Hi Jana, I'd like us to make a small tabletop table tennis ball server for children and beginners who practise alone. You stand it on the end of a normal table (2.74 m long, net 152.5 mm high), load 15 balls, and it serves them one at a time, one every 4 to 7 seconds. Each serve has no spin, clears the net and lands on the far half. You aim by turning the whole thing, with nothing to adjust. The balls are the usual 40 mm, 2.7 g ones, and the ones we buy measure 39.5 to 40.6 mm.

Keep it within 190 mm in width and depth and 340 mm in height, and under 700 g with batteries and balls so a child can carry it. For the carton it has to come down to units no taller than 200 mm, and the customer puts it together without tools. It runs indoors at 6 V on ordinary alkaline batteries, or on our existing 5 V USB lead, which has a 5.5 x 2.1 mm barrel plug, centre plus. In play it may draw 1.5 W, and one set of batteries should last 6 hours. Plugging in the lead must not charge the batteries, a jam must not overheat anything, and the battery door must need a tool.

We're planning on 50,000 a year at no more than 7 euros ex works, without balls and batteries. We're a toy and sports goods maker with moulding, blow moulding, welding and printing in house, our own toolroom and a hand assembly line. Outside we have the usual people for sheet metal, wire, turned parts, castings, rubber, wood, textiles, electronics and small motors.

---

**What the serve asks for**

1. **Launch at 20 degrees and 6 m/s.** The ball starts 71.5 mm above the table and about 1.27 m from the net. Without air drag it is 285 mm up at the net. At 10 degrees it would be only 70 mm up and would hit the net. Drag takes a good part of the margin: I estimate 80 mm of clearance and a first bounce 2.1 m away, both still to be tested. The ball needs 0.5 x 0.0027 x 6² = 49 mJ.

2. **Strike it with a spring plunger.** Two driven wheels would have to run all the time and match in speed, or the ball would spin. One wheel always gives spin. A plunger on the line through the ball's centre gives none, and a small motor can store its energy slowly between shots. The main spring is 0.7 mm wire, 10 mm outside, about 0.2 N/mm. It pushes with 2.3 N at rest and 6.3 N after a 20 mm stroke, so it gives (2.3 + 6.3)/2 x 20 = 86 mJ. The rest goes into the plunger's own mass and friction.

**Fifteen balls in a small space**

3. **Wind the queue into a spiral.** One ball lies on the seat, one on the gate and one in the cup, so twelve must queue. A straight tube adds 12 x 40 = 480 mm above the cup, far over 340 mm. One flat turn needs a radius of 12 x 40/2π = 76 mm, and with the trough's outer half it is about 206 mm across, over 190 mm. An open hopper would need a stirrer. A spiral of 77 mm pitch and 147 mm diameter holds all twelve, and leaves about 34 mm between a ball and the turn above.

4. **Split it into half turns.** A track of more than one turn covers itself and cannot leave a simple two-part mould. Half a turn can. Three identical sections share one mould, which serves the cost, and a fourth piece closes the top. They push together by hand on 10 mm spigots with a key and crush ribs.

**Letting through one ball and no more**

5. **One rocking gate with two fingers.** As the lower finger lets the waiting ball go, the upper one moves under the next. A solenoid or a second motor would add cost and need timing. A cam on the gear that cocks the plunger keeps the timing by itself. The lug lets the plunger go at 96 degrees of its turn and the gate starts to open at 106 degrees, about 0.12 s later on fresh cells, when the served ball has gone.

6. **Keep the waiting ball clear of the shot.** Its centre lies 46 mm above the seated ball's. Measured across the shot, that leaves 2.9 mm between two 40 mm balls and 2.3 mm between two of 40.6 mm. At 30 degrees of elevation they would collide, so 20 degrees stays.

**One motor for everything**

7. **Four equal gear stages.** I have a 130-size motor wound for 6,500 rpm unloaded at 6 V. Stages of 10 to 47 teeth give 4.7⁴ = 488 to 1, or a shot every 4.5 s at that speed. The stock winding, rated 6,000 rpm, gives 230 mN m after the gears at that speed and 730 stalled. Against the plunger's 120 it would make 6,000 x (730 - 120)/(730 - 230) = 7,320 rpm while cocking, or 4.0 s a turn, and go faster for the rest, so the balls would come too soon. Three stages would need wheels of some 79 teeth. At module 0.8 these have a 32 mm radius, but the plunger's axis passes 29 mm from the cocking shaft. Four stages let three identical compound gears share one mould.

8. **Torque.** The plunger needs about 8 N with friction, on a 15 mm lever: 120 mN m. The motor gives 0.95 x 488 x 0.5 = 230 mN m at its rating. Stalled it gives 540 mN m, or 540/18.8 = 29 N on the last teeth and 540/11 = 49 N at the lug if it jams late in the stroke, where its lever is down to 11 mm. I estimate 26 MPa in the teeth, which acetal bears, as it yields at about 65 MPa. So the teeth need no slip clutch, and I have drawn none; the plunger's tab may still need one (see the end). On 5 V the stall current falls from 0.44 to 0.28 A, which leaves 540 x 0.28/0.44 = 340 mN m, still almost three times what cocking needs.

9. **Plain bearings.** The gears run directly on two 3 mm stainless pins and the gate on a 2 mm one. Each pin is pressed into the right case half and supported in the left. Speeds and loads don't justify ball bearings.

**Case and housing**

10. **Split the case in the plane of the shot.** All shafts lie across that plane, so shaft seats, ball duct and motor seat come out of the mould in one direction. The duct is 42 mm wide for balls up to 40.6 mm. Two rails seat the ball.

11. **A conical housing in three pieces.** Base, shell and cap are ABS with 1.8 mm walls. The cone slopes 9 degrees, so the shell leaves its mould easily. The port is 45 mm wide, 2.5 mm more than the ball on each side.

**Power**

12. **Four AA cells.** C cells would add about 170 g and break the mass limit. An average of 0.07 A, an estimate, uses 0.4 Ah in 6 hours, well within the 2 Ah or more of an alkaline AA.

13. **A passive board.** The socket's break contact cuts the cells off when a plug goes in. One resettable fuse protects the cells. A second holds 0.1 A and trips at 0.2 A. With its own 4.5 ohms in the line, I estimate 5/(13.6 + 4.5) = 0.28 A for a stalled motor on 5 V, which a fuse that trips at 0.4 A would let pass. In play it carries 0.07 A on average and 0.12 A while cocking, which on 5 V lasts 488 x 60 x 0.25/3,540 = 2.1 s; that it never trips then is to be tested. On worn cells a stall may stay under 0.2 A, and then puts at most 0.2² x 13.6 = 0.5 W into the motor. The fuses stand to the left and right of the plunger, whose rear end passes low over the board when it is cocked. A slide switch is the only control. The motor's leads run between two pegs on the base, clear of gears and balls, and plug into the board.

**How the pieces are made**

- Housing, track and case: moulded ABS. At 50,000 a year steel moulds pay, and screw bosses, spigots and guides cost little extra. The shapes need draft and even walls.
- Gears, gate, plunger, tip and bush: moulded acetal, which slides with little or no grease.
- Springs: coiled spring steel wire. Stop washer: die-cut nitrile rubber.
- Battery contacts: stamped steel, nickel plated. Pins: cold-formed stainless, with a knurl on the pressed end. Power board: FR4.
- Bought: motor, capacitor, switch, socket, headers, plugs, fuses, diode, screws, door insert and its retaining washer.

**Assembly and service**

1. Thread washer, bush and spring on the plunger and screw on the tip.
2. Press the pins into the right case half, fit motor, pinion, gears, gate and plunger, and grease the teeth.
3. Close the case. Its spigots pilot the left half before it meets the pins. Run it on 6 V.
4. Fit contacts and board to the base, screw the case down and plug in the leads.
5. Screw cup to cap and cap to shell, lower this cover over the case, and drive four screws from below.
6. The customer fits the cells and stacks the track.

For service, the same four screws free the cover. Three more screws and the motor's plug free the mechanism.

**Check against the brief**

- 15 balls: met, twelve on the spiral and one each in the cup, on the gate and on the seat.
- 4 to 7 s: met by calculation on fresh cells, not yet shown on the 5 V lead, to be tested. Fresh cells of 1.6 V give 6,500 x 6.4/6 = 6,930 rpm unloaded, or 4.2 s a turn, and cocking only slows it. On 5 V the second fuse takes about 0.4 V. That leaves 6,500 x 4.6/6 = 4,980 rpm unloaded and 4,980 - 6,500 x 120/540 = 3,540 rpm for the quarter turn of cocking, so a turn takes 488 x 60 x (0.25/3,540 + 0.75/4,980) = 6.5 s. With a full 5 V on the lead, a motor 5% fast or slow stays inside both limits. At the 4.75 V that USB allows, the same sum gives 6.9 s and a slow motor passes 7 s, so the winding must become slightly faster, or the second fuse lower in resistance, before release. Worn cells pass 7 s at about 1.2 V each, well after the 6 hours.
- Over the net, onto the far half, no spin: to be tested. I expect it still to clear the net with a fifth less energy.
- Aim: met, the whole server is turned by hand and has nothing to adjust.
- Balls of 39.5 to 40.6 mm: they fit every passage, the narrowest fixed one being the 41.4 mm arch in the duct's front wall, and the gate's upper finger leaves 41.3 mm in the inlet; gate action to be tested.
- Width and depth: met, 158 and 172 mm of 190. The spiral overhangs the base by 14 mm at the rear.
- Height: met, 307 mm of 340.
- Mass: met. The budget is 533 g loaded; a sum over the parts comes nearer 590 g, still under 700 g.
- Carton: met, the tallest unit is 178 mm of 200. No tools: met for the track, which pushes together; fitting the cells takes a screwdriver, since the door must need a tool.
- 1.5 W and 6 hours: to be tested. The estimated 0.07 A at 6 V is 0.4 W on average.
- 5 V lead: met, the socket takes its 5.5 x 2.1 mm plug and cuts the cells off, so it cannot charge them. Jam: fuse trip to be tested, and also how warm the motor gets at 0.5 W on worn cells, where the fuse may not trip.
- Battery door: met, one captive M3 screw.
- Cost: not costed, so the 7 euros aren't shown; parts, moulding and assembly have to be added up before release. One motor, shared moulds and a passive board serve it.

Trade-offs I accept: neither angle nor spring can be set, so a weakened spring cannot be corrected. The gears' contact ratio is about 1.4, and falls to 1.15 if the centres open by 0.2 mm. One point I don't accept yet: without a clutch, a jam relies on the fuse. Late in the stroke it bends the plunger's tab with 49 N on an 11.5 mm arm, or 49 x 11.5/12.5 = 45 MPa, and in the last millimetre, where the lug rides over the tab's edge and its lever shrinks further, the tab can still reach yield. It must become thicker than its 5 mm, or the gears must get a slip clutch. Only 2.7 mm of shell remains between the port and the cap's seam; whether this strip stands up to a child's handling is to be tested, and if it cracks, the seam has to rise.

design.py (build123d, millimetres) builds the pieces and their assembly, and ends with product, the parts list, where each made piece names the folder of its shop programs. Its other words: bodies: what moves as one, the first standing still; joins: how the copies of a body hold; joints: a tree, each at 0 in the pose drawn; holds_by: the pair that keeps a setting, or hand, or load; loose: taken away before the rest moves; stops: copies that meet at the end of a range; couples: gears, screws, belts and cables; followers: pushed along until they touch; springs: their two ends; cables: drawn only; order: each copy with the way it comes from, and how far; show: about six seconds of the product at work; set: formed after fitting; prop: only held or worked on; yearly: how many are made in a year; spec: the ratings, loads, sizes and flows of such a product; turn: leaves its place by turning; drives: what moves each axis; tools: tool points with their payload. Part 1 of 2:

FILE: design.py
"""Tabletop table tennis ball server: a spiral gravity track over a motor-cocked spring plunger."""

import functools
import math

from build123d import *


BALL_D = 40
DRAFT = 0.6  # degrees, on inner walls, ribs and posts
TAPER, DEEP_TAPER = math.tan(math.radians(DRAFT)), math.tan(math.radians(1))
WALL, ROOT = 1.8, 0.7  # of the housing, and the fillet at a post's foot

# Housing: one cone, shared by base, shell and cap. Azimuths count from the port toward +x.
FOOT_H, FOOT_D, FOOT_CIRCLE, FEET, FIRST_FOOT = 5, 11, 67.5, 5, -15  # evenly spaced
HEEL_Z, HEEL_R = 14, 79  # the widest line, under which the base rounds in
DECK_Z, DECK_R, SHOULDER = 134, 60, 2.5
FLOOR_Z = FOOT_H + WALL
SEAM_Z, SEAM_WAVE, SEAM_LOBES = 18.5, 3.7, 4  # between base and shell
CAP_SEAM_Z = 120.5
CAP_DIP = [(0, 112), (10, 113), (22, 116), (36, 119.3), (52, CAP_SEAM_Z)]  # x and z of the seam over the port
PORT_Z, PORT_W, PORT_H, PORT_ROUND = 81.3, 45, 56, 1
DECK_HOLE_Y, DECK_HOLE_D = -53, 2.6
QUARTERS = [(1, 1), (-1, 1), (-1, -1), (1, -1)]
POSTS = [(42.5 * x, 31 * y) for x, y in QUARTERS]  # the shell's posts, which meet the base's screw wells half way
POST_Z, WELL_R, SHELL_CORE, POST_CORE = 54, 4.6, 4.4, 3.2  # where they meet; cores of the wells, of those posts and of the posts under the case
BOSS_R, BOSS_L, POST_WALL, SOCKET_D = 2.9, 8, 1.3, 6.1  # the screw boss at a hollow post's end, and the socket that takes it
CAP_POSTS = [(49 * x, 19 * y) for x, y in QUARTERS]  # short ones, screwed to the shell's ledges
LEDGE_R, LEDGE_ANGLES, LEDGE_T, CAP_POST_Z = 47.5, (15, 41), 2, CAP_SEAM_Z - 1.3
LOCATORS = range(30, 360, 60)  # azimuths of the ribs that centre the shell

# Column and spiral
COLUMN_Y, COLUMN_R = 19.5, 19.3
SOCKET_Z, SECTION_H, TOP_H, TOP_ROUND = 168, 38.5, 23.5, 1
SPIGOT_R, SPIGOT_H, SPIGOT_WALL, SPIGOT_PLAY = 17.2, 10, 1.8, 0.2  # push fit of the sections
SPIGOT_GRIP, CRUSH_RIBS, CRUSH_W = 0.04, 6, 2.4
KEY_W = 3
PITCH = 2 * SECTION_H
FIRST_JOINT = 60  # azimuth at which the cup hands over to the lowest section
RIM_Z = 170  # height of the trough's rim there, and of the cup's rim
TROUGH_AT, TROUGH_R, TROUGH_RISE = 46.5, 23.5, 2.9  # centre, inner radius, and the centre's height over the rim
TROUGH_WALL, LIP_R, LIP_H = 2.1, 73.3, 1.6
OUTER_WINDOW, INNER_WINDOW, RIB_W = (54, 66.8), (29, 44), 6
SPOON_AT, SPOON_SLOPE = 62, 0.22  # degrees of trough before the top section's round end, and that end's rise
JOINT_GAP = 0.25  # degrees between two troughs
TAB_W, TAB_L = 8, 4.5
INLET_Y, INLET_R, COLLAR_R, COLLAR_H, COLLAR_PLAY = -24.5, 21.3, 22.5, 4, 0.1
CUP_FOOT_R, CUP_TOP_R, CUP_TOP, CUP_RIB_AT = 23.9, 26, (-0.8, -26), 14
CUP_BOSS_AT, CUP_BOSS_R, CUP_BOSS_SUNK = 42, 2.3, 1.2  # azimuth of the boss under the chute that clocks the cup and takes its screw

# Balls: one on the seat, one on the gate, one in the cup and twelve in the queue
SEAT = (-25, 71.5)
HELD = (-26, 117.5)  # clear of the shot
IN_CUP_OFF, IN_CUP_WAY = 3.2, 195  # it lies on the held ball, and leans that way on the cup
QUEUE, QUEUE_AT, QUEUE_FIRST, QUEUE_STEP, QUEUE_LIFT = 12, 47.5, 45, 48, 0.15

# Shot and plunger; places along the shot count from the seated ball
ELEVATION = 20  # the most that the port lets pass from the seat
STROKE, OVERTRAVEL = 20, 1
TIP_R, TIP_L, TIP_FLOOR, TIP_BOSS = 6.5, 24, 2, 11
GUIDE_R = TIP_R + 0.15
GUIDE_L = TIP_L + STROKE + OVERTRAVEL
BUSH_R, BUSH_T, BUSH_PLAY = 8.3, 2, 0.08  # ends the guide, and keeps the spring captive on the plunger
ROD_R, HEAD_R, HEAD_T, WASHER_T, WASHER_BORE = 3.85, 6.9, 2, 2, 7.5
CATCH_AT, CATCH_H, CATCH_W = 19, 18, 3  # the tab that the lug draws back
MAIN_SPRING = dict(wire=0.7, outer=10, active_coils=15, free_length=54.5, fitted_length=GUIDE_L - TIP_FLOOR)

# Gear train: four stages of 10 to 47, 488 to 1, to and fro between two pins that are held at both ends
# Contact ratio 1.4, and 1.15 with the centres 0.2 open. A stalled motor puts 29 N, or 26 MPa, on the last stage's teeth.
MODULE, PINION_TEETH, WHEEL_TEETH, SHIFT, BACKLASH = 0.8, 10, 47, 0.4, 0.14
CENTRES = MODULE * (PINION_TEETH + WHEEL_TEETH) / 2
STAGE = WHEEL_TEETH / PINION_TEETH
WHEEL_R, PINION_R, RIM_R = MODULE * (WHEEL_TEETH / 2 + 1 - SHIFT), 5.05, 15.3  # tips, and the inside of a wheel's rim
CAM_AT = (-46, 29)  # along and above the shot
LAYSHAFT_WAY, MOTOR_WAY = 75, 180
TRAIN = (LAYSHAFT_WAY, LAYSHAFT_WAY + 180, LAYSHAFT_WAY, MOTOR_WAY)  # directions from each gear to the next, from the cocking gear to the motor
HUB_X, CAM_X, CAM_T, OUTPUT_W = -2.5, 3, 2.4, 5
RING_R, FEED_LOBE = PINION_R + 1.7, (-4.4, 0)  # where the compound gear and the cocking gear are fed with melt, clear of all that runs
PINION_W, WHEEL_W, WHEEL_GAP, HUB_GAP = 5, 2.5, 0.8, 0.1
GEAR_X, GEAR_STEP = CAM_X + CAM_T + WHEEL_GAP, WHEEL_W + WHEEL_GAP
HUB_L = 2 * GEAR_STEP - HUB_GAP
END_PLAY, RUN, PIN_GRIP, PIN_SLIP = 0.15, 0.15, 0.03, 0.1  # the pins are pressed into the right case half, and slip into the left
PIN_D, PIN_L, PIN_XS, GATE_PIN_D, GATE_PIN_L, GATE_PIN_X = 3, 28, (-6, 0), 2, 18, -6
KNURL_L = 4.5  # straight knurl on the end of a pin that is pressed into the case
CAM_R, LUG_AT, LUG_D, LUG_LEAD = 18.5, 15, 4, 42
MOTOR_D, MOTOR_FLATS, MOTOR_L, MOTOR_SHAFT, MOTOR_SHAFT_D, MOTOR_BOSS_D = 20, 15, 25, 9.5, 2, 6  # 130-size can
MOTOR_TAGS, MOTOR_THREAD, MOTOR_HOLES, MOTOR_TAPPED, MOTOR_SCREW_L = 7, 2, 12.3, 2.8, 4  # two tapped holes in its face
MOTOR_X, MOTOR_PLATE, MOTOR_CUP = 25.6, 2, 3  # its face, which is screwed to the outside of the right case half
MOTOR_RPM, MOTOR_TORQUE, MOTOR_STALL, EFFICIENCY = 3700, 0.00095, 0.0022, 0.5

# Gate
GATE_AT, GATE_SWING, GATE_FROM, GATE_TO = (6, 119), 20, -2.6, 4.8
TAIL_L, NOSE_R, FINGER_R, GATE_HUB_R = 39.5, 1.5, 1.2, 3.2
TAIL_T, TAIL_BOW, ARM_T = 2, 2, 2  # tail and lower arm spring aside if a ball is pushed through by hand
LOWER_FINGER_WAY = -55  # from the held ball's centre: so far under it that it lifts the ball and doesn't wedge it
UPPER_FINGER, BLADE_T, KNEE_Z = (-3.7, 139.5), 1.6, 130.5  # a blade in the inlet: it holds the next ball so high that the queue can't climb it and bridge the cup
NOTCH_W, NOTCH_Y, NOTCH_TOP = 9, -1.5, UPPER_FINGER[1] + 2  # the blade's room in the inlet's rear wall
GATE_FALL, GATE_RISE = (106, 178), (182, 335)  # degrees of the cocking gear
GATE_SPRING_Y, GATE_SPRING_Z, POCKET_L, POCKET_OVER = 5.5, 125.5, 3.5, 3.6  # its pocket is all in the right case half, and reaches over the joint
GATE_SPRING = dict(wire=0.35, outer=5.5, active_coils=6, free_length=13.2, fitted_length=8.5)  # too short to buckle

# Mechanism case
CASE_WALL, CASE_HALF = 1.6, 21  # 42 between the walls at the seat
CASE_OUT = CASE_HALF + CASE_WALL
CHAMBER_Z, CASE_TOP = 50, 131.6
DUCT_FRONT, DUCT_REAR, ARCH_Z, MOUTH_Z = -46, -3, 116, 116.3  # a ball that the gate lets go rolls round the arch's edge, before the next lands on the upper finger
RAIL_X, RAIL_T, RAIL_ENDS = 9.5, 2, (-55, -27)
GEARBOX_N = 7.5  # the gearbox's underside, above the shot
GEARBOX_REAR = [(57.5, 80), (57.5, 108), (43.9, CASE_TOP)]
EAR_R, EAR_T, EAR_FLOOR = 3.6, 3, 2
DOWEL_R, DOWEL_L, DOWEL_PLAY = 2.2, 7, 0.05  # the ears' spigots, which pilot the left half before it meets the pins
FLOOR_SCREW_Y = -35.3
MOUNT_X, MOUNT_Y, MOUNT_Z, MOUNT_T = 28.5, 42.3, 59, 2  # the slotted feet of the case

# Battery bay for four IEC LR6 (AA) cells
CELL_D, CELL_L, CELL_PITCH = 14.3, 50.3, 15
CELLS = [(k - 1.5) * CELL_PITCH for k in range(4)]
CELL_Z = FLOOR_Z + CELL_D / 2
STRIP, BACKING, SLOT_PLAY = 0.3, 1.1, 0.2
PIP_D, PIP_H = 2.4, 0.8  # meets a cell's plus pole, or centres the spring at its minus pole
CELL_SPRING = dict(wire=0.5, outer=5, active_coils=5, free_length=9, fitted_length=5.5)  # 3 to 5 N on cells of 49.2 to 50.5
CONTACT_Z, CONTACT_H, CONTACT_GAP, CONTACT_ROUND = FLOOR_Z + 0.2, 14.5, 1.6, 0.6
TAG_W, TAG_HOLE, TAG_R, LINK_TAG, END_TAG = 3, 1.2, 0.3, 2.5, 6  # each contact's tag is bent over on the bay's roof, and reaches so far
BAY_Y, BAY_W, BAY_TOP, BAY_WALL = 4, 4 * CELL_PITCH, CONTACT_Z + CONTACT_H, 1.5
BAY_L = CELL_L + PIP_H + CELL_SPRING["fitted_length"] + 2 * (BACKING + STRIP)
LINKS = [(-CELL_PITCH, -1), (0, 1), (CELL_PITCH, -1)]  # x, and the front (-1) or rear (1) wall
ENDS = [(CELLS[0], 1), (CELLS[-1], 1)]
DOOR_LAP, DOOR_SCREW_X, DOOR_TABS, DOOR_TAB_W = 3.6, 37.5, (-14, 14), 10
DOOR_THREAD, DOOR_SCREW_L, INSERT_D, INSERT_L, KEEPER_D, KEEPER_T = 3, 6, 4, 4, 6, 0.5  # a captive M3 screw in a heat-set insert

# Power board at the rear
BOARD_Y, BOARD_Z, BOARD_T, BOARD_W, BOARD_L = 59.5, 21.2, 1.6, 64, 24
BOARD_TOP = BOARD_Z + BOARD_T
BOARD_SIDE = [(BOARD_W / 2, -BOARD_L / 2), (BOARD_W / 2, 3), (20, BOARD_L / 2)]  # its rear corners clear the shell
BOARD_OUTLINE = BOARD_SIDE + [(-x, y) for x, y in BOARD_SIDE[::-1]]
BOARD_SCREWS = [(-16, 2.5), (25, 2)]
SOCKET_AT, SOCKET_SIZE, SOCKET_AXIS = (13, 15.3), (9, 14.4, 11), 6.5  # middle of its mouth; for a 5.5 x 2.1 barrel plug
SOCKET_PINS = [(0, -13.7), (0, -7.7), (-4.7, -10.7)]  # PJ-102AH from above: centre pin, sleeve, break contact
SWITCH_AT, SWITCH_SIZE, SWITCH_TRAVEL, KNOB = (-8, 12), (11.6, 6, 6), 3, 3
SWITCH_PINS = [(-3, -3), (0, -3), (3, -3)]
SWITCH_LUGS = [(-5.3, -3), (5.3, -3)]  # of its frame, which take the finger's push
BATTERY_HEADER, MOTOR_HEADER, HEADER_PITCH = (-27.5, -7.5), (27.5, -7.5), 2  # JST PH
HEADER_PINS = [(-HEADER_PITCH / 2, 0), (HEADER_PITCH / 2, 0)]
HEADER_H, PLUG_H, LEAD_D = 6, 8, 1.2
FUSE_SIZE, FUSE_PINS = (7.9, 3.1, 13.7), [(-2.55, 0), (2.55, 0)]
CELL_FUSE_AT, MOTOR_FUSE_AT = (-13, -3.5), (16, -5)  # on either side of the cocked plunger
DIODE_AT, DIODE_D, DIODE_L, DIODE_PINS = (0, -6), 2.7, 5.2, [(-5, 0), (5, 0)]  # low, under the cocked plunger
SOCKET_HOLE, SWITCH_HOLE, HEADER_HOLE = 1.6, 1, 0.8
PEGS_AT = (27, 22)

# Thread-forming screws: diameter, pilot hole, clearance hole; all of one length
LARGE, SMALL, SCREW_L = (2.9, 2.4, 3.2), (2.2, 1.8, 2.5), 9.5
BELOW = (Align.CENTER, Align.CENTER, Align.MIN)


# ---------------------------------------------------------------- geometry


def sin(angle):
    return math.sin(math.radians(angle))


def cos(angle):
    return math.cos(math.radians(angle))


def polar(radius, angle, centre=(0, 0)):
    return centre[0] + radius * cos(angle), centre[1] + radius * sin(angle)


def swung(point, angle, centre=(0, 0)):
    x, y = point[0] - centre[0], point[1] - centre[1]
    return centre[0] + x * cos(angle) - y * sin(angle), centre[1] + x * sin(angle) + y * cos(angle)


def cone(z):
    """The housing's outer radius."""
    return HEEL_R - (HEEL_R - DECK_R) * (z - HEEL_Z) / (DECK_Z - HEEL_Z)


def rim(azimuth):
    """Height of the trough's rim."""
    return RIM_Z + PITCH * (azimuth - FIRST_JOINT) / 360


def shot(along, above=0.0):
    """y and z of a place in the plane of the shot."""
    return SEAT[0] - along * cos(ELEVATION) + above * sin(ELEVATION), SEAT[1] + along * sin(ELEVATION) + above * cos(ELEVATION)


def shot_z(y, above=0.0):
    """Height at y of a line that runs with the shot."""
    return SEAT[1] + ((SEAT[0] - y) * sin(ELEVATION) + above) / cos(ELEVATION)


SHAFTS = [shot(*CAM_AT)]  # cocking gear, gears 3, 2 and 1, motor; gear 2 shares the first one's pin, and gear 1 the second's
for direction in TRAIN:
    SHAFTS.append(polar(CENTRES, direction, SHAFTS[-1]))
GEAR_XS = [GEAR_X + k * GEAR_STEP for k in range(3)]
PHASES = [0]  # each pinion is turned into mesh with the wheel that it drives
for direction in TRAIN:
    PHASES.append(direction + 180 - 180 / PINION_TEETH + (direction - PHASES[-1]) * STAGE)

IN_CUP = (*polar(IN_CUP_OFF, IN_CUP_WAY, (0, HELD[0])), HELD[1] + math.sqrt(BALL_D**2 - IN_CUP_OFF**2))
LOWER_FINGER = polar(BALL_D / 2 + FINGER_R, LOWER_FINGER_WAY, HELD)
CUP_BOSS = polar(TROUGH_AT, CUP_BOSS_AT - 90, (0, COLUMN_Y))
LUG_PLACE = polar(LUG_AT, 270 - ELEVATION - LUG_LEAD)
GATE_SPAN = math.dist(GATE_AT, SHAFTS[0])
NOSE = polar(TAIL_L, math.degrees(math.atan2(SHAFTS[0][1] - GATE_AT[1], SHAFTS[0][0] - GATE_AT[0])
                                  - math.acos((TAIL_L**2 + GATE_SPAN**2 - (CAM_R + NOSE_R) ** 2) / (2 * TAIL_L * GATE_SPAN))), GATE_AT)
EARS = [((DUCT_FRONT - 5, 124), 0), ((-12, CHAMBER_Z - 5), 90), (shot(-55, -GUIDE_R - 5), 90 - ELEVATION), ((52.8, 123), 210)]  # place, way to the wall


def turned(*points):
    """A solid of revolution about z through points (r, z)."""
    with BuildPart() as part:
        with BuildSketch(Plane.XZ):
            Polygon(*points, align=None)
        revolve(axis=Axis.Z)
    return part.part


def drafted(outline, z0, z1):
    """A prism on a sketch or a list of corners, which narrows from z0 to z1."""
    with BuildPart() as part:
        with BuildSketch(Plane.XY.offset(z0)):
            if isinstance(outline, list):
                Polygon(*outline, align=None)
            else:
                add(outline)
        extrude(amount=abs(z1 - z0), dir=(0, 0, math.copysign(1, z1 - z0)), taper=DRAFT)
    return part.part


def corners(x0, x1, y0, y1):
    return [(x0, y0), (x1, y0), (x1, y1), (x0, y1)]


def block(x0, x1, y0, y1, z0, z1):
    return Solid.make_box(x1 - x0, y1 - y0, z1 - z0, Plane(origin=(x0, y0, z0)))


def peg(radius, tip, root, chamfer=0.0, taper=TAPER):
    """A drafted post of that radius at its tip."""
    way = math.copysign(chamfer, root - tip)
    end = [(radius - chamfer, tip), (radius, tip + way)] if chamfer else [(radius, tip)]
    return turned((0, tip), *end, (radius + taper * abs(root - tip), root), (0, root))


def post(radius, tip, floor, chamfer=0.3, taper=TAPER):
    """A drafted post with a fillet at the floor that it stands on."""
    way, foot = math.copysign(1, floor - tip), radius + taper * abs(floor - tip)
    with BuildPart() as part:
        with BuildSketch(Plane.XZ) as section:
            Polygon((0, tip), (radius - chamfer, tip), (radius, tip + way * chamfer), (foot, floor),
                    (foot + 1, floor), (foot + 1, floor + way / 2), (0, floor + way / 2), align=None)
            fillet(section.vertices().sort_by_distance((foot, floor, 0))[0], ROOT)
        revolve(axis=Axis.Z)
    return part.part


def bore(diameter, mouth, bottom, lead_in=0.3, taper=0.0):
    """A cored hole with a lead-in at its mouth."""
    r, depth = diameter / 2, abs(bottom - mouth) - lead_in
    return turned((0, mouth), (r + lead_in, mouth), (r, mouth + math.copysign(lead_in, bottom - mouth)), (r - taper * depth, bottom), (0, bottom))


def pilot(screw, mouth, bottom):
    """The drafted hole in which a screw forms its thread."""
    return bore(screw[1], mouth, bottom, 0.2, TAPER)


def mouth_chamfer(outline, mouth, bottom):
    """The chamfer round a pocket's mouth, from that outline inward."""
    with BuildPart() as part:
        with BuildSketch(Plane.XY.offset(mouth)):
            add(outline)
        extrude(amount=abs(bottom - mouth), dir=(0, 0, math.copysign(1, bottom - mouth)), taper=45)
    return part.part


def post_core(radius, tip, root, taper=TAPER, grow=0.0):
    """The hollow in a post that ends in a screw boss."""
    neck = tip + math.copysign(BOSS_L + 0.6 - grow, root - tip)
    return peg(radius + grow, neck, root, radius - BOSS_R / 2 - 0.2, taper)


def boss_post(core, tip, root, taper=TAPER):
    """A wide post that ends in a screw boss, with that boss's pilot hole."""
    way = math.copysign(1, root - tip)
    neck, radius = tip + way * BOSS_L, core + POST_WALL
    wide = neck + way * (radius - BOSS_R)
    with BuildPart() as part:
        add(turned((0, tip), (BOSS_R - 0.4, tip), (BOSS_R, tip + way * 0.4), (BOSS_R + TAPER * BOSS_L, neck), (radius, wide), (radius + taper * abs(root - wide), root), (0, root)))
        add(pilot(LARGE, tip, neck + way), mode=Mode.SUBTRACT)
    return part.part


# ---------------------------------------------------------------- housing


def skin(top, inset=0.0):
    """The housing's outer body from its underside up to that height."""
    heel, widest = HEEL_Z - FOOT_H - inset, HEEL_R - inset
    with BuildPart() as part:
        with BuildSketch(Plane.XZ):
            with BuildLine():
                Polyline((widest, HEEL_Z), (cone(top) - inset, top), (0, top), (0, HEEL_Z - heel), (widest - heel, HEEL_Z - heel))
                RadiusArc((widest - heel, HEEL_Z - heel), (widest, HEEL_Z), -heel)
            make_face()
        revolve(axis=Axis.Z)
    return part.part


def shell_room(gap=0.0):
    inset = WALL + gap
    return turned((0, 0), (HEEL_R - inset + TAPER * HEEL_Z, 0), (HEEL_R - inset, HEEL_Z), (DECK_R - inset, DECK_Z), (0, DECK_Z))


def under_base_seam():
    """A ring of all that lies under the waved seam between base and shell."""
    wave = [(a + 90, SEAM_Z + SEAM_WAVE * cos(SEAM_LOBES * a)) for a in range(0, 360, 10)]
    rings = [Edge.make_spline([Vector(*polar(r, a), z) for a, z in wave], periodic=True, parameters=list(range(len(wave) + 1))) for r in (70, 135)]
    return Solid.extrude(Face.make_surface_from_curves(*rings), (0, 0, -60))


def under_cap_seam(reach=100):
    """All that lies under the seam between shell and cap."""
    dip = [(-x, z) for x, z in CAP_DIP[:0:-1]] + CAP_DIP
    with BuildPart() as part:
        add(block(-reach, reach, -reach, reach, -20, CAP_SEAM_Z))
        with BuildSketch(Plane.XZ):
            with BuildLine():
                Spline(*dip, tangents=[(1, 0), (1, 0)])
                Polyline(dip[-1], (dip[-1][0], DECK_Z), (dip[0][0], DECK_Z), dip[0])
            make_face()
        extrude(amount=reach, mode=Mode.SUBTRACT)
    return part.part


def port(reach=90, grow=0.0):
    with BuildPart() as part:
        with BuildSketch(Plane.XZ.offset(50)):
            with Locations((0, PORT_Z)):
                SlotOverall(PORT_H + 2 * grow, PORT_W + 2 * grow, rotation=90)
        extrude(amount=reach - 50)
    return part.part


def rear_notches():
    """Openings in the shell's lower edge for the socket and the switch's knob"""
    socket, knob = SOCKET_SIZE[0] / 2 + 0.3, (KNOB + SWITCH_TRAVEL) / 2 + 0.5
    return [drafted(corners(SOCKET_AT[0] - socket - 0.2, SOCKET_AT[0] + socket + 0.2, 70, 82), 10, BOARD_TOP + SOCKET_SIZE[2] + 0.3),
            drafted(corners(SWITCH_AT[0] - knob - 0.1, SWITCH_AT[0] + knob + 0.1, 70, 82), 10, BOARD_TOP + (SWITCH_SIZE[2] + KNOB) / 2 + 0.5)]


def ledges():
    """Four ledges inside the shell's upper edge, each for a post of its own and one of the cap's"""
    with BuildSketch() as sketch:
        Circle(cone(CAP_SEAM_Z) - WALL / 2)
        Circle(LEDGE_R, mode=Mode.SUBTRACT)
        Polygon((0, 0), *[polar(2 * HEEL_R, angle) for angle in LEDGE_ANGLES], align=None, mode=Mode.INTERSECT)
        fillet(sketch.vertices().sort_by(Axis.Y)[0], 3)
        mirror(about=Plane.XZ)
        mirror(about=Plane.YZ)
    return sketch.sketch


def make_shell():
    with BuildPart() as part:
        add(skin(CAP_SEAM_Z + 2))
        add(port(), mode=Mode.SUBTRACT)
        outside = part.faces().sort_by(SortBy.AREA)[-1]
        fillet(outside.edges().filter_by(lambda e: abs((e @ 0.5).Z - PORT_Z) < PORT_H / 2 + 1 and (e @ 0.5).Y < -DECK_R), PORT_ROUND)
        add(shell_room(), mode=Mode.SUBTRACT)
        add(under_base_seam(), mode=Mode.SUBTRACT)

        # Hollow posts hang from the ledges, down to the base's wells
        with BuildSketch(Plane.XY.offset(CAP_SEAM_Z - LEDGE_T)):
            add(ledges())
        extrude(amount=LEDGE_T + 1)
        with Locations(*POSTS):
            add(boss_post(SHELL_CORE, POST_Z, CAP_SEAM_Z + 1))
            add(post_core(SHELL_CORE, POST_Z, CAP_SEAM_Z + 2), mode=Mode.SUBTRACT)

        # Sockets for the cap's posts
        with Locations(*CAP_POSTS):
            add(peg(SOCKET_D / 2 + POST_WALL, CAP_POST_Z - WALL, CAP_SEAM_Z + 1, 0.3))
            add(bore(SOCKET_D, CAP_SEAM_Z + 1, CAP_POST_Z, 1.5), mode=Mode.SUBTRACT)
            add(bore(LARGE[2], CAP_POST_Z - WALL, CAP_POST_Z), mode=Mode.SUBTRACT)
        add(under_cap_seam(), mode=Mode.INTERSECT)
        add(rear_notches(), mode=Mode.SUBTRACT)
    return part.part


def door_outline(play=0.0):
    with BuildSketch() as sketch:
        with Locations((0, BAY_Y)):
            RectangleRounded(BAY_W + 2 * (DOOR_LAP - play), BAY_L + 2 * (DOOR_LAP - play), 3 - play)
        with Locations((DOOR_SCREW_X - 3, BAY_Y)):
            SlotCenterToCenter(6, 9 - 2 * play)
    return sketch.sketch


def bay_room(grow=0.0, z0=FLOOR_Z):
    w, length = BAY_W / 2 + grow + TAPER * (BAY_TOP - z0), BAY_L / 2 + grow + TAPER * (BAY_TOP - z0)
    return drafted(corners(-w, w, BAY_Y - length, BAY_Y + length), z0, BAY_TOP + grow)


def door_tab_pockets():
    edge, half = BAY_W / 2 + DOOR_LAP, DOOR_TAB_W / 2 + 0.3
    return [block(-edge - 4, -BAY_W / 2 + 1, BAY_Y + y - half, BAY_Y + y + half, FLOOR_Z, FLOOR_Z + 2) for y in DOOR_TABS]


def contact_guides(posts):
    """Ribs on one end wall of the bay, which lies at y = 0: each contact slides between backing ribs and T-ribs."""
    face, web, root, tip = BACKING + STRIP + SLOT_PLAY, CONTACT_GAP / 2 - SLOT_PLAY, BAY_TOP + 0.1, FLOOR_Z + 2
    with BuildPart() as part:
        for x in CELLS:
            for rib in (x - PIP_D / 2 - PIP_H, x + PIP_D / 2 + PIP_H):
                add(drafted(corners(rib - 0.65, rib + 0.65, -0.6, BACKING), root, tip))
        for x in posts:
            add(drafted(corners(x - web, x + web, -0.6, face + 0.6), root, tip))
            add(drafted(corners(max(x - 2.2, -BAY_W / 2 - 0.6), min(x + 2.2, BAY_W / 2 + 0.6), face, face + 1.2), root, tip))
    return part.part


CASE_POSTS = [(0, FLOOR_SCREW_Y, CHAMBER_Z - CASE_WALL), (-MOUNT_X, MOUNT_Y, MOUNT_Z), (MOUNT_X, MOUNT_Y, MOUNT_Z)]
FOOT_PLACES = [polar(FOOT_CIRCLE, FIRST_FOOT - 90 + k * 360 / FEET) for k in range(FEET)]


def make_base():
    crest = SEAM_Z + SEAM_WAVE
    with BuildPart() as part:
        add(skin(crest + 1))
        add(skin(crest + 2, WALL) & peg(cone(crest) - 1.4, FOOT_H, crest + 2), mode=Mode.SUBTRACT)
        add(under_base_seam().translate((0, 0, 60)), mode=Mode.SUBTRACT)

        # Ribs that centre the shell
        locator = drafted(corners(72, 80, -0.75, 0.75), FLOOR_Z, crest + 3) & skin(crest + 4, WALL / 2) & shell_room(0.2)
        add([locator.rotate(Axis.Z, a - 90) for a in LOCATORS])

        # Hollow feet
        with Locations(*FOOT_PLACES):
            add(peg(FOOT_D / 2 - 0.1, 0, FLOOR_Z - 0.2, 1))
            add(peg(FOOT_D / 2 - WALL, WALL, FLOOR_Z + 5), mode=Mode.SUBTRACT)

        # Battery bay with the door's recess
        with BuildSketch(Plane.XY.offset(FLOOR_Z)):
            add(door_outline(-BAY_WALL))
        extrude(amount=BAY_WALL)
        add(bay_room(BAY_WALL))
        add(bay_room(), mode=Mode.SUBTRACT)
        with BuildSketch(Plane.XY.offset(FOOT_H)):
            add(door_outline())
        extrude(amount=WALL, mode=Mode.SUBTRACT)
        add(door_tab_pockets(), mode=Mode.SUBTRACT)
        with Locations((DOOR_SCREW_X, BAY_Y)):
            add(peg(INSERT_D, FLOOR_Z + INSERT_L + 3.5, FLOOR_Z + 1))
            add(bore(KEEPER_D + 0.4, FLOOR_Z, FLOOR_Z + KEEPER_T, 0.1), mode=Mode.SUBTRACT)
            add(bore(INSERT_D, FLOOR_Z + KEEPER_T, FLOOR_Z + INSERT_L + 2, 0.2), mode=Mode.SUBTRACT)
        with Locations((0, BAY_Y - BAY_L / 2)):
            add(contact_guides([-BAY_W / 2, 0, BAY_W / 2]))
        with Locations(Location((0, BAY_Y + BAY_L / 2, 0), 180)):
            add(contact_guides([-BAY_W / 2, -CELL_PITCH, CELL_PITCH, BAY_W / 2]))
        for x in (-CELL_PITCH, 0, CELL_PITCH):
            add(block(x - 0.55, x + 0.55, BAY_Y - 18, BAY_Y + 18, BAY_TOP - 3, BAY_TOP + 0.5))
        with Locations(*[(x, BAY_Y + end * (BAY_L / 2 - BACKING - 0.3), BAY_TOP) for x, end in LINKS + ENDS]):
            Box(TAG_W + 0.6, 1.2, 2 * BAY_WALL, align=BELOW, mode=Mode.SUBTRACT)

        # Screw wells, with sockets for the shell's posts
        with Locations(*POSTS):
            add(post(WELL_R + 1.4, POST_Z + 2, FLOOR_Z, 0.5, DEEP_TAPER))
            add(peg(WELL_R + 0.05, POST_Z - 2, FOOT_H, taper=DEEP_TAPER), mode=Mode.SUBTRACT)
            add(bore(SOCKET_D, POST_Z + 2, POST_Z, 1.2), mode=Mode.SUBTRACT)
            add(bore(LARGE[2], POST_Z - 2, POST_Z, 0.6), mode=Mode.SUBTRACT)

        # Posts for the case and the board, and two pegs that guide the motor's leads
        for x, y, z in CASE_POSTS:
            with Locations((x, y)):
                add(boss_post(POST_CORE, z, FLOOR_Z - 0.5))
                add(post_core(POST_CORE, z, FOOT_H), mode=Mode.SUBTRACT)
        with Locations(*[(x, BOARD_Y + y) for x, y in BOARD_SCREWS]):
            add(post(2.5, BOARD_Z, FLOOR_Z))
            add(peg(1.3, BOARD_Z - 7, FOOT_H), mode=Mode.SUBTRACT)
            add(pilot(SMALL, BOARD_Z, BOARD_Z - 8), mode=Mode.SUBTRACT)
        for y in (-BOARD_L / 2 + 0.6, BOARD_L / 2 - 1):
            add(drafted(corners(-4, 4, BOARD_Y + y - 0.7, BOARD_Y + y + 0.7), FLOOR_Z - 0.5, BOARD_Z))
        with Locations(*[(PEGS_AT[0] + side * (LEAD_D + 1.2), PEGS_AT[1]) for side in (-1, 1)]):
            add(peg(1, BAY_TOP + BAY_WALL + 9, BAY_TOP + 0.5, 0.4))
    return part.part


def make_battery_door():
    edge = BAY_W / 2 + DOOR_LAP - 0.25
    with BuildPart() as part:
        with BuildSketch(Plane.XY.offset(FOOT_H)):
            add(door_outline(0.25))
        extrude(amount=WALL)
        # Two tabs hook over the base's floor
        for y in DOOR_TABS:
            with BuildSketch(Plane.XZ.offset(-BAY_Y - y)):
                Polygon((-edge + 1.3, FLOOR_Z), (-edge + 1.3, FLOOR_Z + 1.4), (-edge - 2.5, FLOOR_Z + 1.4), (-edge - 2.5, FLOOR_Z + 0.5),
                        (-edge - 1.5, FLOOR_Z + 0.2), (-edge, FLOOR_Z + 0.2), (-edge, FLOOR_Z), align=None)
            extrude(amount=DOOR_TAB_W / 2, both=True)
        with Locations((DOOR_SCREW_X, BAY_Y)):
            add(bore(DOOR_THREAD + 0.4, FLOOR_Z, FOOT_H, 0.1), mode=Mode.SUBTRACT)
    return part.part


def spigot(z):
    """The top of a column length: a ring with crush ribs that the next is pushed over, notched toward -x for its key"""
    inner, top = SPIGOT_R - SPIGOT_WALL, z + SPIGOT_H
    ring, ribbed = [turned((inner, z), (r, z), (r - DEEP_TAPER * (SPIGOT_H - 1), top - 1), (r - edge, top), (inner + DEEP_TAPER * SPIGOT_H, top))
                    for r, edge in ((SPIGOT_R - SPIGOT_PLAY, 0.4), (SPIGOT_R + SPIGOT_GRIP, 0.55))]
    rib = ribbed.rotate(Axis.Z, 180) & block(SPIGOT_R - 1, SPIGOT_R + 1, -CRUSH_W / 2, CRUSH_W / 2, z, top)
    with BuildPart() as part:
        add(ring)
        with PolarLocations(0, CRUSH_RIBS, 180 / CRUSH_RIBS):
            add(rib)
        add(drafted(corners(-SPIGOT_R - 2, -inner + 2, -KEY_W / 2 - 0.2, KEY_W / 2 + 0.2), top, z), mode=Mode.SUBTRACT)
    return part.part


def finger_notch(z0, z1, grow=0.0):
    """Room for the gate's upper finger at the rear of the inlet"""
    return drafted(corners(-NOTCH_W / 2 - grow, NOTCH_W / 2 + grow, UPPER_FINGER[0] - BLADE_T, NOTCH_Y + grow), z0, z1)


def make_cap():
    under, low = DECK_Z - WALL, CAP_DIP[0][1] - 2
    with BuildPart() as part:
        with BuildSketch(Plane.XZ) as section:
            Polygon((0, under), (cone(under) - WALL, under), (cone(low) - WALL, low), (cone(low), low), (DECK_R, DECK_Z), (0, DECK_Z), align=None)
            fillet(section.vertices().filter_by(lambda v: v.X > 1 and v.Y > DECK_Z - 0.1), SHOULDER)
            fillet(section.vertices().filter_by(lambda v: 1 < v.X < DECK_R - 1 and abs(v.Y - under) < 0.01), SHOULDER - WALL)
        revolve(axis=Axis.Z)
        add(under_cap_seam(), mode=Mode.SUBTRACT)

        # Column socket on a low plinth
        with Locations((0, COLUMN_Y)):
            add(turned((0, under), (COLUMN_R + 1.1, under), (COLUMN_R + 1, DECK_Z + 4), (COLUMN_R + 0.15, DECK_Z + 4.8), (COLUMN_R - 0.2, SOCKET_Z), (0, SOCKET_Z)))
            add(peg(COLUMN_R - 0.2 - WALL, SOCKET_Z - WALL, under), mode=Mode.SUBTRACT)
            add(spigot(SOCKET_Z).rotate(Axis.Z, FIRST_JOINT + 90))

        # Ball inlet with the collar that centres the cup, and the socket for the cup's boss
        with Locations((0, INLET_Y)):
            add(peg(CUP_FOOT_R + 0.3, DECK_Z, DECK_Z + 6), mode=Mode.SUBTRACT)
            add(peg(COLLAR_R - COLLAR_PLAY - TAPER * COLLAR_H, DECK_Z + COLLAR_H, DECK_Z, 0.3))
            add(peg(INLET_R, under, DECK_Z + COLLAR_H), mode=Mode.SUBTRACT)
        add(finger_notch(DECK_Z + COLLAR_H, under), mode=Mode.SUBTRACT)
        with Locations(CUP_BOSS):
            add(peg(CUP_BOSS_R + 1.4, under - CUP_BOSS_SUNK, under + 0.5, 0.3))
            add(bore(2 * (CUP_BOSS_R + COLLAR_PLAY), DECK_Z, DECK_Z - CUP_BOSS_SUNK), mode=Mode.SUBTRACT)
            add(bore(SMALL[2], under - CUP_BOSS_SUNK, DECK_Z), mode=Mode.SUBTRACT)
        with Locations((0, DECK_HOLE_Y, under)):
            Cylinder(DECK_HOLE_D / 2, WALL, align=BELOW, mode=Mode.SUBTRACT)

        # Screw posts, and ribs that centre the cap in the shell
        with Locations(*CAP_POSTS):
            add(post(BOSS_R, CAP_POST_Z, under, 0.4))
            add(pilot(LARGE, CAP_POST_Z, under), mode=Mode.SUBTRACT)
        reach = cone(CAP_SEAM_Z) - WALL - 0.2
        tip, root = CAP_SEAM_Z - 4, under + 0.5
        profile = turned((0, tip), (reach - 1, tip), (reach - 0.05, tip + 1), (reach, CAP_SEAM_Z + 3), (DECK_R - 1.5, root), (0, root))
        locator = drafted(corners(55, 62, -0.65, 0.65), root, tip) & profile
        add([locator.rotate(Axis.Z, a - 90) for a in LOCATORS])
    return part.part


# ---------------------------------------------------------------- track


def trough_point(radius, angle):
    """Radius and height over the rim of a point on the trough's arc; 0 is its bottom."""
    return TROUGH_AT + radius * sin(angle), TROUGH_RISE - radius * cos(angle)


def trough_at(radius, z, side=1):
    return TROUGH_AT + side * math.sqrt(radius**2 - (TROUGH_RISE - z) ** 2), z


def trough_section(spoon=False):
    """The trough's wall with its outer lip; on the inner side it runs into the column. For the spoon: the outer half."""
    inner, outer = TROUGH_R, TROUGH_R + TROUGH_WALL
    with BuildSketch() as sketch:
        with BuildLine():
            Line(trough_at(inner, 0), (LIP_R - 0.4, 0))
            ThreePointArc((LIP_R - 0.4, 0), (LIP_R, -LIP_H / 2), (LIP_R - 0.4, -LIP_H))
            Line((LIP_R - 0.4, -LIP_H), trough_at(outer, -LIP_H))
            if spoon:
                ThreePointArc(trough_at(outer, -LIP_H), trough_point(outer, 40), trough_point(outer, 0))
                Line(trough_point(outer, 0), trough_point(inner, 0))
                ThreePointArc(trough_point(inner, 0), trough_point(inner, 40), trough_at(inner, 0))
            else:
                ThreePointArc(trough_at(outer, -LIP_H), trough_point(outer, 0), trough_at(outer, -6.5, -1))
                Polyline(trough_at(outer, -6.5, -1), (COLUMN_R - 1, -4.6), (COLUMN_R - 1, -2.2), trough_at(inner, -3.5, -1))
                ThreePointArc(trough_at(inner, -3.5, -1), trough_point(inner, 0), trough_at(inner, 0))
        make_face()
    return sketch.sketch


def radial(angle):
    """The upright plane at that angle from a section's lower end, with its origin at the height of the rim."""
    return Plane(origin=(0, 0, RIM_Z - SOCKET_Z + PITCH * angle / 360), x_dir=(cos(angle), sin(angle), 0), z_dir=(sin(angle), -cos(angle), 0))


def wound(section, start, end):
    """A section swept along the spiral between two angles."""
    path = Edge.make_helix(PITCH, PITCH * (end - start) / 360, TROUGH_AT, center=radial(start).origin).rotate(Axis.Z, start)
    return Solid.sweep(radial(start) * section.face(), Wire([path]), is_frenet=True)


def windows(radii, ribs, centre=(0, 0), rounding=2):
    """Openings between two radii, from rib to rib."""
    with BuildSketch() as sketch:
        with Locations(centre):
            Circle(radii[1])
            Circle(radii[0], mode=Mode.SUBTRACT)
        fan = [polar(200, ribs[0] + (ribs[-1] - ribs[0]) * k / 4, centre) for k in range(5)]
        Polygon(centre, *fan, align=None, mode=Mode.INTERSECT)
        for angle in ribs:
            with Locations(centre):
                Rectangle(200, RIB_W + 2 * (angle in (0, 180)), rotation=angle, mode=Mode.SUBTRACT)
        fillet(sketch.vertices(), rounding)
    return sketch.sketch


def column_parting():
    """The slanted plane on which a column length parts, rising with its trough."""
    return Plane(origin=(0, 0, SECTION_H / 2), z_dir=(SECTION_H / 2 - 1.5, 0, COLUMN_R))


def column(height, rounding=0.0):
    """A solid column length, drafted both ways from its slanted parting line"""
    shift, middle = DEEP_TAPER * (SECTION_H / 2 - 1.5), SECTION_H / 2
    halves = []
    for way, radius, keep in ((1, COLUMN_R, Keep.TOP), (-1, COLUMN_R - 0.08, Keep.BOTTOM)):
        skin = Solid.make_cone(radius + way * DEEP_TAPER * middle, radius - way * DEEP_TAPER * (height - middle), height, Plane(origin=(-way * shift, 0, 0)))
        if rounding:
            skin = skin.fillet(rounding, [skin.edges().sort_by(Axis.Z)[-1]])
        halves.append(skin.rotate(Axis((-way * shift, 0, 0), (0, 0, 1)), -90).split(column_parting(), keep))
    return halves[0] + halves[1]


def column_bore(height):
    """The room in a column length, with the key at +x"""
    top = height - WALL
    with BuildPart() as part:
        add(turned((0, 0), (SPIGOT_R + 0.3, 0), (SPIGOT_R - DEEP_TAPER * 0.4, 0.4), (SPIGOT_R - DEEP_TAPER * top, top), (0, top)).rotate(Axis.Z, -90))
        half = KEY_W / 2 + TAPER * (top - SPIGOT_H)
        add(drafted(corners(SPIGOT_R - SPIGOT_WALL + 0.3, SPIGOT_R + 2, -half, half), top, 1), mode=Mode.SUBTRACT)
    return part.part


def under_column():
    """Room for the column length below, round which the trough's lower end hangs."""
    return Solid.make_cylinder(COLUMN_R + 0.15, 30, Plane(origin=(0, 0, -30), x_dir=(0, -1, 0)))


TAB_Z = RIM_Z - SOCKET_Z + SECTION_H + TROUGH_RISE - TROUGH_R - TROUGH_WALL - 0.15


def make_track_section():
    ribs = (0, 45, 90, 135, 180)
    with BuildPart() as part:
        add(wound(trough_section(), 0, 180 - JOINT_GAP))
        with BuildSketch(Plane.XY.offset(-30)):
            add(windows(OUTER_WINDOW, ribs))
            add(windows(INNER_WINDOW, ribs))
        extrude(amount=90, mode=Mode.SUBTRACT)
        add(under_column(), mode=Mode.SUBTRACT)
        # A tab under the centre rail backs the next section's end
        with BuildSketch(Plane.YZ.offset(-sum((INNER_WINDOW[1], OUTER_WINDOW[0])) / 2 + 1.5)):
            Polygon((-TAB_L, TAB_Z), (-TAB_L, TAB_Z - WALL), (TAB_L, TAB_Z - WALL), (TAB_L, TAB_Z + 0.2), (0.4, TAB_Z + 1), (0.4, TAB_Z), align=None)
        extrude(amount=TAB_W / 2 - 1, both=True)
        add(column(SECTION_H))
        add(column_bore(SECTION_H), mode=Mode.SUBTRACT)
        add(bore(2 * (SPIGOT_R - SPIGOT_WALL), SECTION_H + 0.3, SECTION_H - WALL, taper=4 * DEEP_TAPER), mode=Mode.SUBTRACT)
        add(spigot(SECTION_H))
    return part.part


def spoon(section):
    """The track's round end: a section turned half round the trough's centre, and still rising."""
    flat = Solid.revolve(Plane.XZ * Pos(-TROUGH_AT, 0) * section.face(), 180, Axis.Z)
    rising = flat.transform_geometry(Matrix([[1, 0, 0, 0], [0, 1, 0, 0], [0, SPOON_SLOPE, 1, 0], [0, 0, 0, 1]]))
    return Location((*polar(TROUGH_AT, SPOON_AT), radial(SPOON_AT).origin.Z), SPOON_AT) * rising


def make_track_top():
    end = polar(TROUGH_AT, SPOON_AT)
    with BuildPart() as part:
        add(wound(trough_section(), 0, SPOON_AT))
        add(spoon(trough_section(spoon=True)))
        # A web ties the round end's lip to the column
        with Locations(Location((0, 0, radial(SPOON_AT).origin.Z), SPOON_AT)):
            add(drafted(corners(COLUMN_R - 1.5, COLUMN_R + 3.4, -1, 3), 0.8, -6))
        with BuildSketch(Plane.XY.offset(-30)):
            add(windows(OUTER_WINDOW, (0, 42, SPOON_AT + 7)))
            add(windows(INNER_WINDOW, (0, 45)))
            add(windows((9, OUTER_WINDOW[1] - TROUGH_AT), (SPOON_AT + 30, SPOON_AT + 110), end, 1.5))
        extrude(amount=90, mode=Mode.SUBTRACT)
        add(under_column(), mode=Mode.SUBTRACT)
        add(column(TOP_H, TOP_ROUND))
        add(column_bore(TOP_H), mode=Mode.SUBTRACT)
    return part.part


def chute(radius, past=0.0):
    """The last length of the spiral as a solid U of that radius, which narrows into the cup."""
    with BuildPart() as part:
        for azimuth, inset in ((0, 2.4), (15, 1), (30, 0.2), (45, 0), (FIRST_JOINT - JOINT_GAP + past, 0)):
            r = radius - inset
            left, right, flare = trough_at(r, 0, -1), trough_at(r, 0), 20 * math.tan(math.radians(3))
            with BuildSketch(Plane(origin=(0, COLUMN_Y, rim(azimuth)), x_dir=(sin(azimuth), -cos(azimuth), 0), z_dir=(-cos(azimuth), -sin(azimuth), 0))):
                with BuildLine():
                    ThreePointArc(left, trough_point(r, 0), right)
                    Polyline(right, (right[0] + flare, 20), (left[0] - flare, 20), left)
                make_face()
        loft()
    return part.part


def funnel(foot, top, z0=DECK_Z, z1=RIM_Z):
    """The cup's leaning cone, from radius foot at the deck to radius top at the rim."""
    with BuildPart() as part:
        for z in (z0, z1):
            k = (z - DECK_Z) / (RIM_Z - DECK_Z)
            with BuildSketch(Plane(origin=(CUP_TOP[0] * k, INLET_Y + (CUP_TOP[1] - INLET_Y) * k, z), x_dir=(-0.6, 0.8, 0), z_dir=(0, 0, 1))):
                Circle(foot + (top - foot) * k)
        loft()
    return part.part


def make_inlet_cup():
    centre = (0, COLUMN_Y)
    lip, way = LIP_R - math.dist(centre, CUP_TOP), math.degrees(math.atan2(CUP_TOP[1] - COLUMN_Y, CUP_TOP[0]))
    end = FIRST_JOINT - JOINT_GAP - 90
    with BuildPart() as part:
        add(funnel(CUP_FOOT_R, CUP_TOP_R, z1=RIM_Z + 1))
        add(chute(TROUGH_R + TROUGH_WALL))
        # A boss under the chute stands in the deck and is screwed to it
        floor = rim(CUP_BOSS_AT) + TROUGH_RISE - TROUGH_R - TROUGH_WALL
        with Locations(CUP_BOSS):
            add(peg(CUP_BOSS_R, DECK_Z - CUP_BOSS_SUNK, floor + 1.5, 0.3))
            add(pilot(SMALL, DECK_Z - CUP_BOSS_SUNK, floor), mode=Mode.SUBTRACT)
        # Upright rib where the chute meets the cup
        with Locations(Location((*centre, 0), CUP_RIB_AT - 90)):
            ends = ((DECK_Z, 68.5, 1.3), (RIM_Z - 1, LIP_R - 0.5, 1.8))
            add(Solid.make_loft([Wire.make_polygon([(x, y, z) for x, y in corners(58, reach, -half, half)]) for z, reach, half in ends], ruled=True))
        split(bisect_by=Plane.XY.offset(RIM_Z - LIP_H), keep=Keep.BOTTOM)
        with BuildSketch(Plane.XY.offset(RIM_Z - LIP_H)):
            with BuildLine():
                ThreePointArc(polar(LIP_R, end, centre), polar(LIP_R, end - 30, centre), polar(lip, way, CUP_TOP))
                ThreePointArc(*[polar(lip, way - turn, CUP_TOP) for turn in (0, 90, 180)])
                Polyline(polar(lip, way - 180, CUP_TOP), centre, polar(LIP_R, end, centre))
            make_face()
            with Locations(centre):
                Circle(COLUMN_R + 0.3, mode=Mode.SUBTRACT)
        extrude(amount=LIP_H)
        add(funnel(INLET_R - 0.3, CUP_TOP_R - WALL, DECK_Z + COLLAR_H - 1, RIM_Z + 1), mode=Mode.SUBTRACT)
        add(chute(TROUGH_R, 1), mode=Mode.SUBTRACT)
        # Seat for the cap's collar, which runs on upward behind the gate's upper finger
        seat = bore(2 * COLLAR_R, DECK_Z, NOTCH_TOP, taper=TAPER).translate((0, INLET_Y, 0))
        add(seat & (block(-HEEL_R, HEEL_R, -HEEL_R, HEEL_R, DECK_Z, DECK_Z + COLLAR_H + 0.1) + finger_notch(DECK_Z, NOTCH_TOP)), mode=Mode.SUBTRACT)
    return part.part


# ---------------------------------------------------------------- mechanism
# Case, gears and gate are drawn with their shafts along z, so that x and y here are the product's y and z.


def outset(outline, amount):
    with BuildSketch() as sketch:
        Polygon(*outline, align=None)
        offset(amount=amount, kind=Kind.INTERSECTION)
    return sketch.sketch


def motor_outline(grow=0.0):
    with BuildSketch() as sketch:
        Circle(MOTOR_D / 2 + grow)
        Rectangle(2 * MOTOR_D, MOTOR_FLATS + 2 * grow, mode=Mode.INTERSECT)
    return sketch.sketch


def tunnel(half, z0, z1, rear, front):
    """Half of an upright oval that runs toward the port."""
    with BuildPart() as part:
        with BuildSketch(Plane.YZ.offset(front)):
            with Locations(((z0 + z1) / 2, 0)):
                SlotOverall(z1 - z0, 2 * half)
        extrude(amount=rear - front)
        split(bisect_by=Plane.XY)
    return part.part


def guide_plane(along=0.0):
    """Across the plunger's guide, that far behind the striking face; x points up from the shot, z to the rear."""
    return Plane(origin=(*shot(-BALL_D / 2 - along), 0), x_dir=(sin(ELEVATION), cos(ELEVATION), 0), z_dir=(cos(ELEVATION), -sin(ELEVATION), 0))


DUCT_OUT = (DUCT_FRONT - CASE_WALL, DUCT_REAR + CASE_WALL)
GEARBOX = [(y, shot_z(y, GEARBOX_N)) for y in (DUCT_OUT[1], 45)] + GEARBOX_REAR
CASE_OUTLINE = [(DUCT_OUT[0], CASE_TOP), (DUCT_OUT[0], CHAMBER_Z - CASE_WALL), (DUCT_OUT[1], CHAMBER_Z - CASE_WALL), *GEARBOX]
GATE_SLOT = [(DUCT_REAR - 1, 94.5), (DUCT_OUT[1] + 1, 94.5), (DUCT_OUT[1] + 1, CASE_TOP - 3), (3.5, CASE_TOP - 3), (3.5, CASE_TOP + 1), (DUCT_REAR - 1, CASE_TOP + 1)]
SPRING_SEAT_Y = GATE_SPRING_Y + GATE_SPRING["fitted_length"]


def case_rooms():
    """Ball duct, gearbox, arch and mouth of one case half."""
    return [drafted(corners(DUCT_FRONT, DUCT_REAR, CHAMBER_Z, CASE_TOP + 5), 0, CASE_HALF),
            drafted(outset([*GEARBOX, (DUCT_REAR, CASE_TOP), (DUCT_REAR, shot_z(DUCT_REAR, GEARBOX_N))][1:], -CASE_WALL), 0, CASE_HALF),
            tunnel(CASE_HALF - 0.3, CHAMBER_Z + 0.3, ARCH_Z, DUCT_FRONT + 1, DUCT_OUT[0] - 1),
            tunnel(CASE_HALF, CHAMBER_Z, MOUTH_Z, DUCT_FRONT, -90) & drafted(corners(-95, DUCT_OUT[0] - 0.1, 0, CASE_TOP), 0, CASE_OUT)]


def bush_groove():
    """The groove that takes the guide bush's rim, flared at the joint face."""
    radius, width = BUSH_R + BUSH_PLAY, BUSH_T + 2 * BUSH_PLAY
    with BuildSketch() as mouth:
        with Locations(Location((*shot(-BALL_D / 2 - GUIDE_L - BUSH_T / 2, -0.25), 0), -ELEVATION)):
            Rectangle(width + 1, 2 * radius + 0.5)
    return Solid.make_cylinder(radius, width, guide_plane(GUIDE_L - BUSH_PLAY)) + mouth_chamfer(mouth.sketch, 0, 0.7)

def case_passages():
    """What is cut through the walls from the joint face: the plunger's bore and slot, the gate's slot, the floor screw's notch."""
    return [Solid.make_cylinder(GUIDE_R, GUIDE_L + 3, guide_plane(-3)),
            bush_groove(),
            Solid.make_cylinder(HEAD_R + 0.25, BUSH_T + 3, guide_plane(GUIDE_L)),
            guide_plane().location * block(0, GEARBOX_N + 3, -CATCH_W / 2 - 0.2, CATCH_W / 2 + 0.2, CATCH_AT - 10, GUIDE_L + BUSH_T + 0.8),
            drafted(GATE_SLOT, 0, 0.6 - GATE_FROM),
            Solid.make_cylinder(LARGE[2] / 2, CASE_WALL + 2, Plane(origin=(FLOOR_SCREW_Y, CHAMBER_Z + 1, 0), z_dir=(0, -1, 0)))]


@functools.cache
def case_half():
    """What both halves share, on the side z > 0."""
    tube = GUIDE_R + CASE_WALL
    with BuildPart() as part:
        # Guide tube of the plunger, under the gearbox
        with BuildSketch(guide_plane(-1)):
            Circle(tube)
            Rectangle(GEARBOX_N + 1, 2 * tube, align=(Align.MIN, Align.CENTER))
            split(bisect_by=Plane.XZ, keep=Keep.BOTTOM)
        extrude(amount=GUIDE_L)

        # Collar round the guide bush
        ends = [-BALL_D / 2 - along for along in (GUIDE_L - 2, GUIDE_L + BUSH_T + 2)]
        collar = Solid.make_cylinder(BUSH_R + CASE_WALL, BUSH_T + 6, guide_plane(GUIDE_L - 3))
        add(collar & drafted([shot(*corner) for corner in corners(*ends, -12, GEARBOX_N + 1)], 0, 12))

        add(drafted(CASE_OUTLINE, 0, CASE_OUT))

        # Mouth, which lines the port and ends just inside the shell
        inside_shell = Plane(origin=(0, 0, 0), x_dir=(0, 0, 1), z_dir=(0, 1, 0)) * shell_room(0.4)
        add(tunnel(CASE_OUT, CHAMBER_Z - CASE_WALL, MOUTH_Z + CASE_WALL, DUCT_OUT[0] + 0.5, -90) & inside_shell)

        # The rooms leave a rail standing: one of the two that seat the ball, catch its bounce and lead it up the shot
        under = -math.sqrt((BALL_D / 2) ** 2 - RAIL_X**2) + TAPER * (CASE_OUT - 1 - RAIL_X)
        rail = drafted([(y, shot_z(y, under)) for y in RAIL_ENDS] + [(y, shot_z(y, under - RAIL_T)) for y in RAIL_ENDS[::-1]], CASE_OUT - 1, RAIL_X)
        add([room - rail for room in case_rooms()], mode=Mode.SUBTRACT)

        add(case_passages(), mode=Mode.SUBTRACT)

        # Slotted foot that stands on a post of the base
        add(drafted(corners(MOUNT_Y - 4.5, MOUNT_Y + 4.5, MOUNT_Z - 0.05, MOUNT_Z + MOUNT_T + 0.05), CASE_OUT - 0.5, MOUNT_X + 3.5))
        with BuildSketch(Plane(origin=(MOUNT_Y, MOUNT_Z - 1, MOUNT_X + 3), x_dir=(0, 0, 1), z_dir=(0, 1, 0))):
            SlotCenterToCenter(6, LARGE[2])
        extrude(amount=MOUNT_T + 2, mode=Mode.SUBTRACT)
    return part.part


def ear(place, way, length):
    """A screw boss on the case's rim."""
    with BuildSketch() as sketch:
        with Locations(Location((*place, 0), way)):
            Circle(EAR_R)
            Rectangle(EAR_R + 0.6, 2 * EAR_R, align=(Align.MIN, Align.CENTER))
    return drafted(sketch.sketch, 0, length)


def spring_pocket():
    """Three walls round the gate spring's end, and a rib beside it."""
    half, front = GATE_SPRING["outer"] / 2 + 0.3, SPRING_SEAT_Y - POCKET_L
    low, high, back, root = GATE_SPRING_Z - half, GATE_SPRING_Z + half, SPRING_SEAT_Y + TAPER * POCKET_OVER, CASE_HALF + 0.5
    with BuildSketch() as mouth:
        Polygon(*corners(front - 2, back + 0.6, low - 0.5, high + 0.2), align=None)
    with BuildPart() as part:
        add(drafted(corners(front, back + 1.9, low - 1.8, high + 1.45), root, -POCKET_OVER))
        add(drafted(corners(front, back + 1.9, high + 0.5, CASE_TOP - 0.5), root, 0))
        add(drafted(corners(front - 1, back, low, high), -POCKET_OVER, root), mode=Mode.SUBTRACT)
        add(mouth_chamfer(mouth.sketch, -POCKET_OVER, 0.8 - POCKET_OVER), mode=Mode.SUBTRACT)
        add(drafted(corners(back - 1.8, back + 0.5, GATE_SPRING_Z - 0.7, GATE_SPRING_Z + 0.7), root, half))
    return part.part


# Place, pin, the boss's face and the pin's end
RIGHT_SEATS = [(SHAFTS[0], PIN_D, GEAR_XS[1] + HUB_L + END_PLAY, PIN_XS[0] + PIN_L), (SHAFTS[1], PIN_D, GEAR_XS[2] + HUB_L + END_PLAY, PIN_XS[1] + PIN_L),
               (GATE_AT, GATE_PIN_D, GATE_TO + END_PLAY, GATE_PIN_X + GATE_PIN_L)]
# Place, pin, the post's wall, its tip and the bottom of its seat, before the half is mirrored
LEFT_SEATS = [(SHAFTS[0], PIN_D, 2, END_PLAY - HUB_X, 0.5 - PIN_XS[0]), (SHAFTS[1], PIN_D, 1.55, END_PLAY - GEAR_X, 0.5 - PIN_XS[1]),
              (GATE_AT, GATE_PIN_D, 2, END_PLAY - GATE_FROM, 0.5 - GATE_PIN_X)]
SEAT_FLOOR = 1.4
MOTOR_SEAT = Location((*SHAFTS[4], 0), 90)
MOTOR_SCREWS = [(-MOTOR_HOLES / 2, 0), (MOTOR_HOLES / 2, 0)]


def motor_recess(grow=0.0):
    """Room behind the motor's plate for the heads of its screws."""
    return drafted(motor_outline(grow - 0.3), CASE_HALF - 0.5, MOTOR_X - MOTOR_PLATE + grow)


def make_case_right():
    with BuildPart() as part:
        add(case_half())
        for place, way in EARS:
            add(ear(place, way, EAR_T))
            with Locations(place):
                add(peg(DOWEL_R, -DOWEL_L, 0.5, 0.5))
                add(pilot(SMALL, -DOWEL_L, EAR_T), mode=Mode.SUBTRACT)
        add(spring_pocket())

        # Motor seat: the bearing boss is centred in a bore, a low cup clocks the can, and two screws draw its face home
        with Locations(MOTOR_SEAT):
            add(drafted(motor_outline(1.7), CASE_OUT - 0.5, MOTOR_X + MOTOR_CUP))
            add(drafted(motor_outline(0.3), MOTOR_X + MOTOR_CUP, MOTOR_X), mode=Mode.SUBTRACT)
            add(mouth_chamfer(motor_outline(0.9), MOTOR_X + MOTOR_CUP, MOTOR_X + MOTOR_CUP - 0.8), mode=Mode.SUBTRACT)
            add(motor_recess(), mode=Mode.SUBTRACT)
            add(bore(MOTOR_BOSS_D + 0.06, MOTOR_X, MOTOR_X - MOTOR_PLATE), mode=Mode.SUBTRACT)
            with Locations(*MOTOR_SCREWS):
                add(bore(MOTOR_THREAD + 0.4, MOTOR_X - MOTOR_PLATE, MOTOR_X, 0.2), mode=Mode.SUBTRACT)

        # Bosses into which the pins are pressed; the gear pins' stand out of the wall, and the gate pin's is hollow behind its seat
        for place, pin, face, end in RIGHT_SEATS:
            with Locations(place):
                add(peg(PIN_D, face, CASE_HALF + 0.5, 0.3))
                if end > CASE_HALF:
                    add(peg(PIN_D, end + SEAT_FLOOR, CASE_OUT - 0.5, 0.3))
                else:
                    add(peg(PIN_D - 1.3, end + SEAT_FLOOR, CASE_OUT), mode=Mode.SUBTRACT)
                add(bore(pin - PIN_GRIP, face, end), mode=Mode.SUBTRACT)
    return part.part
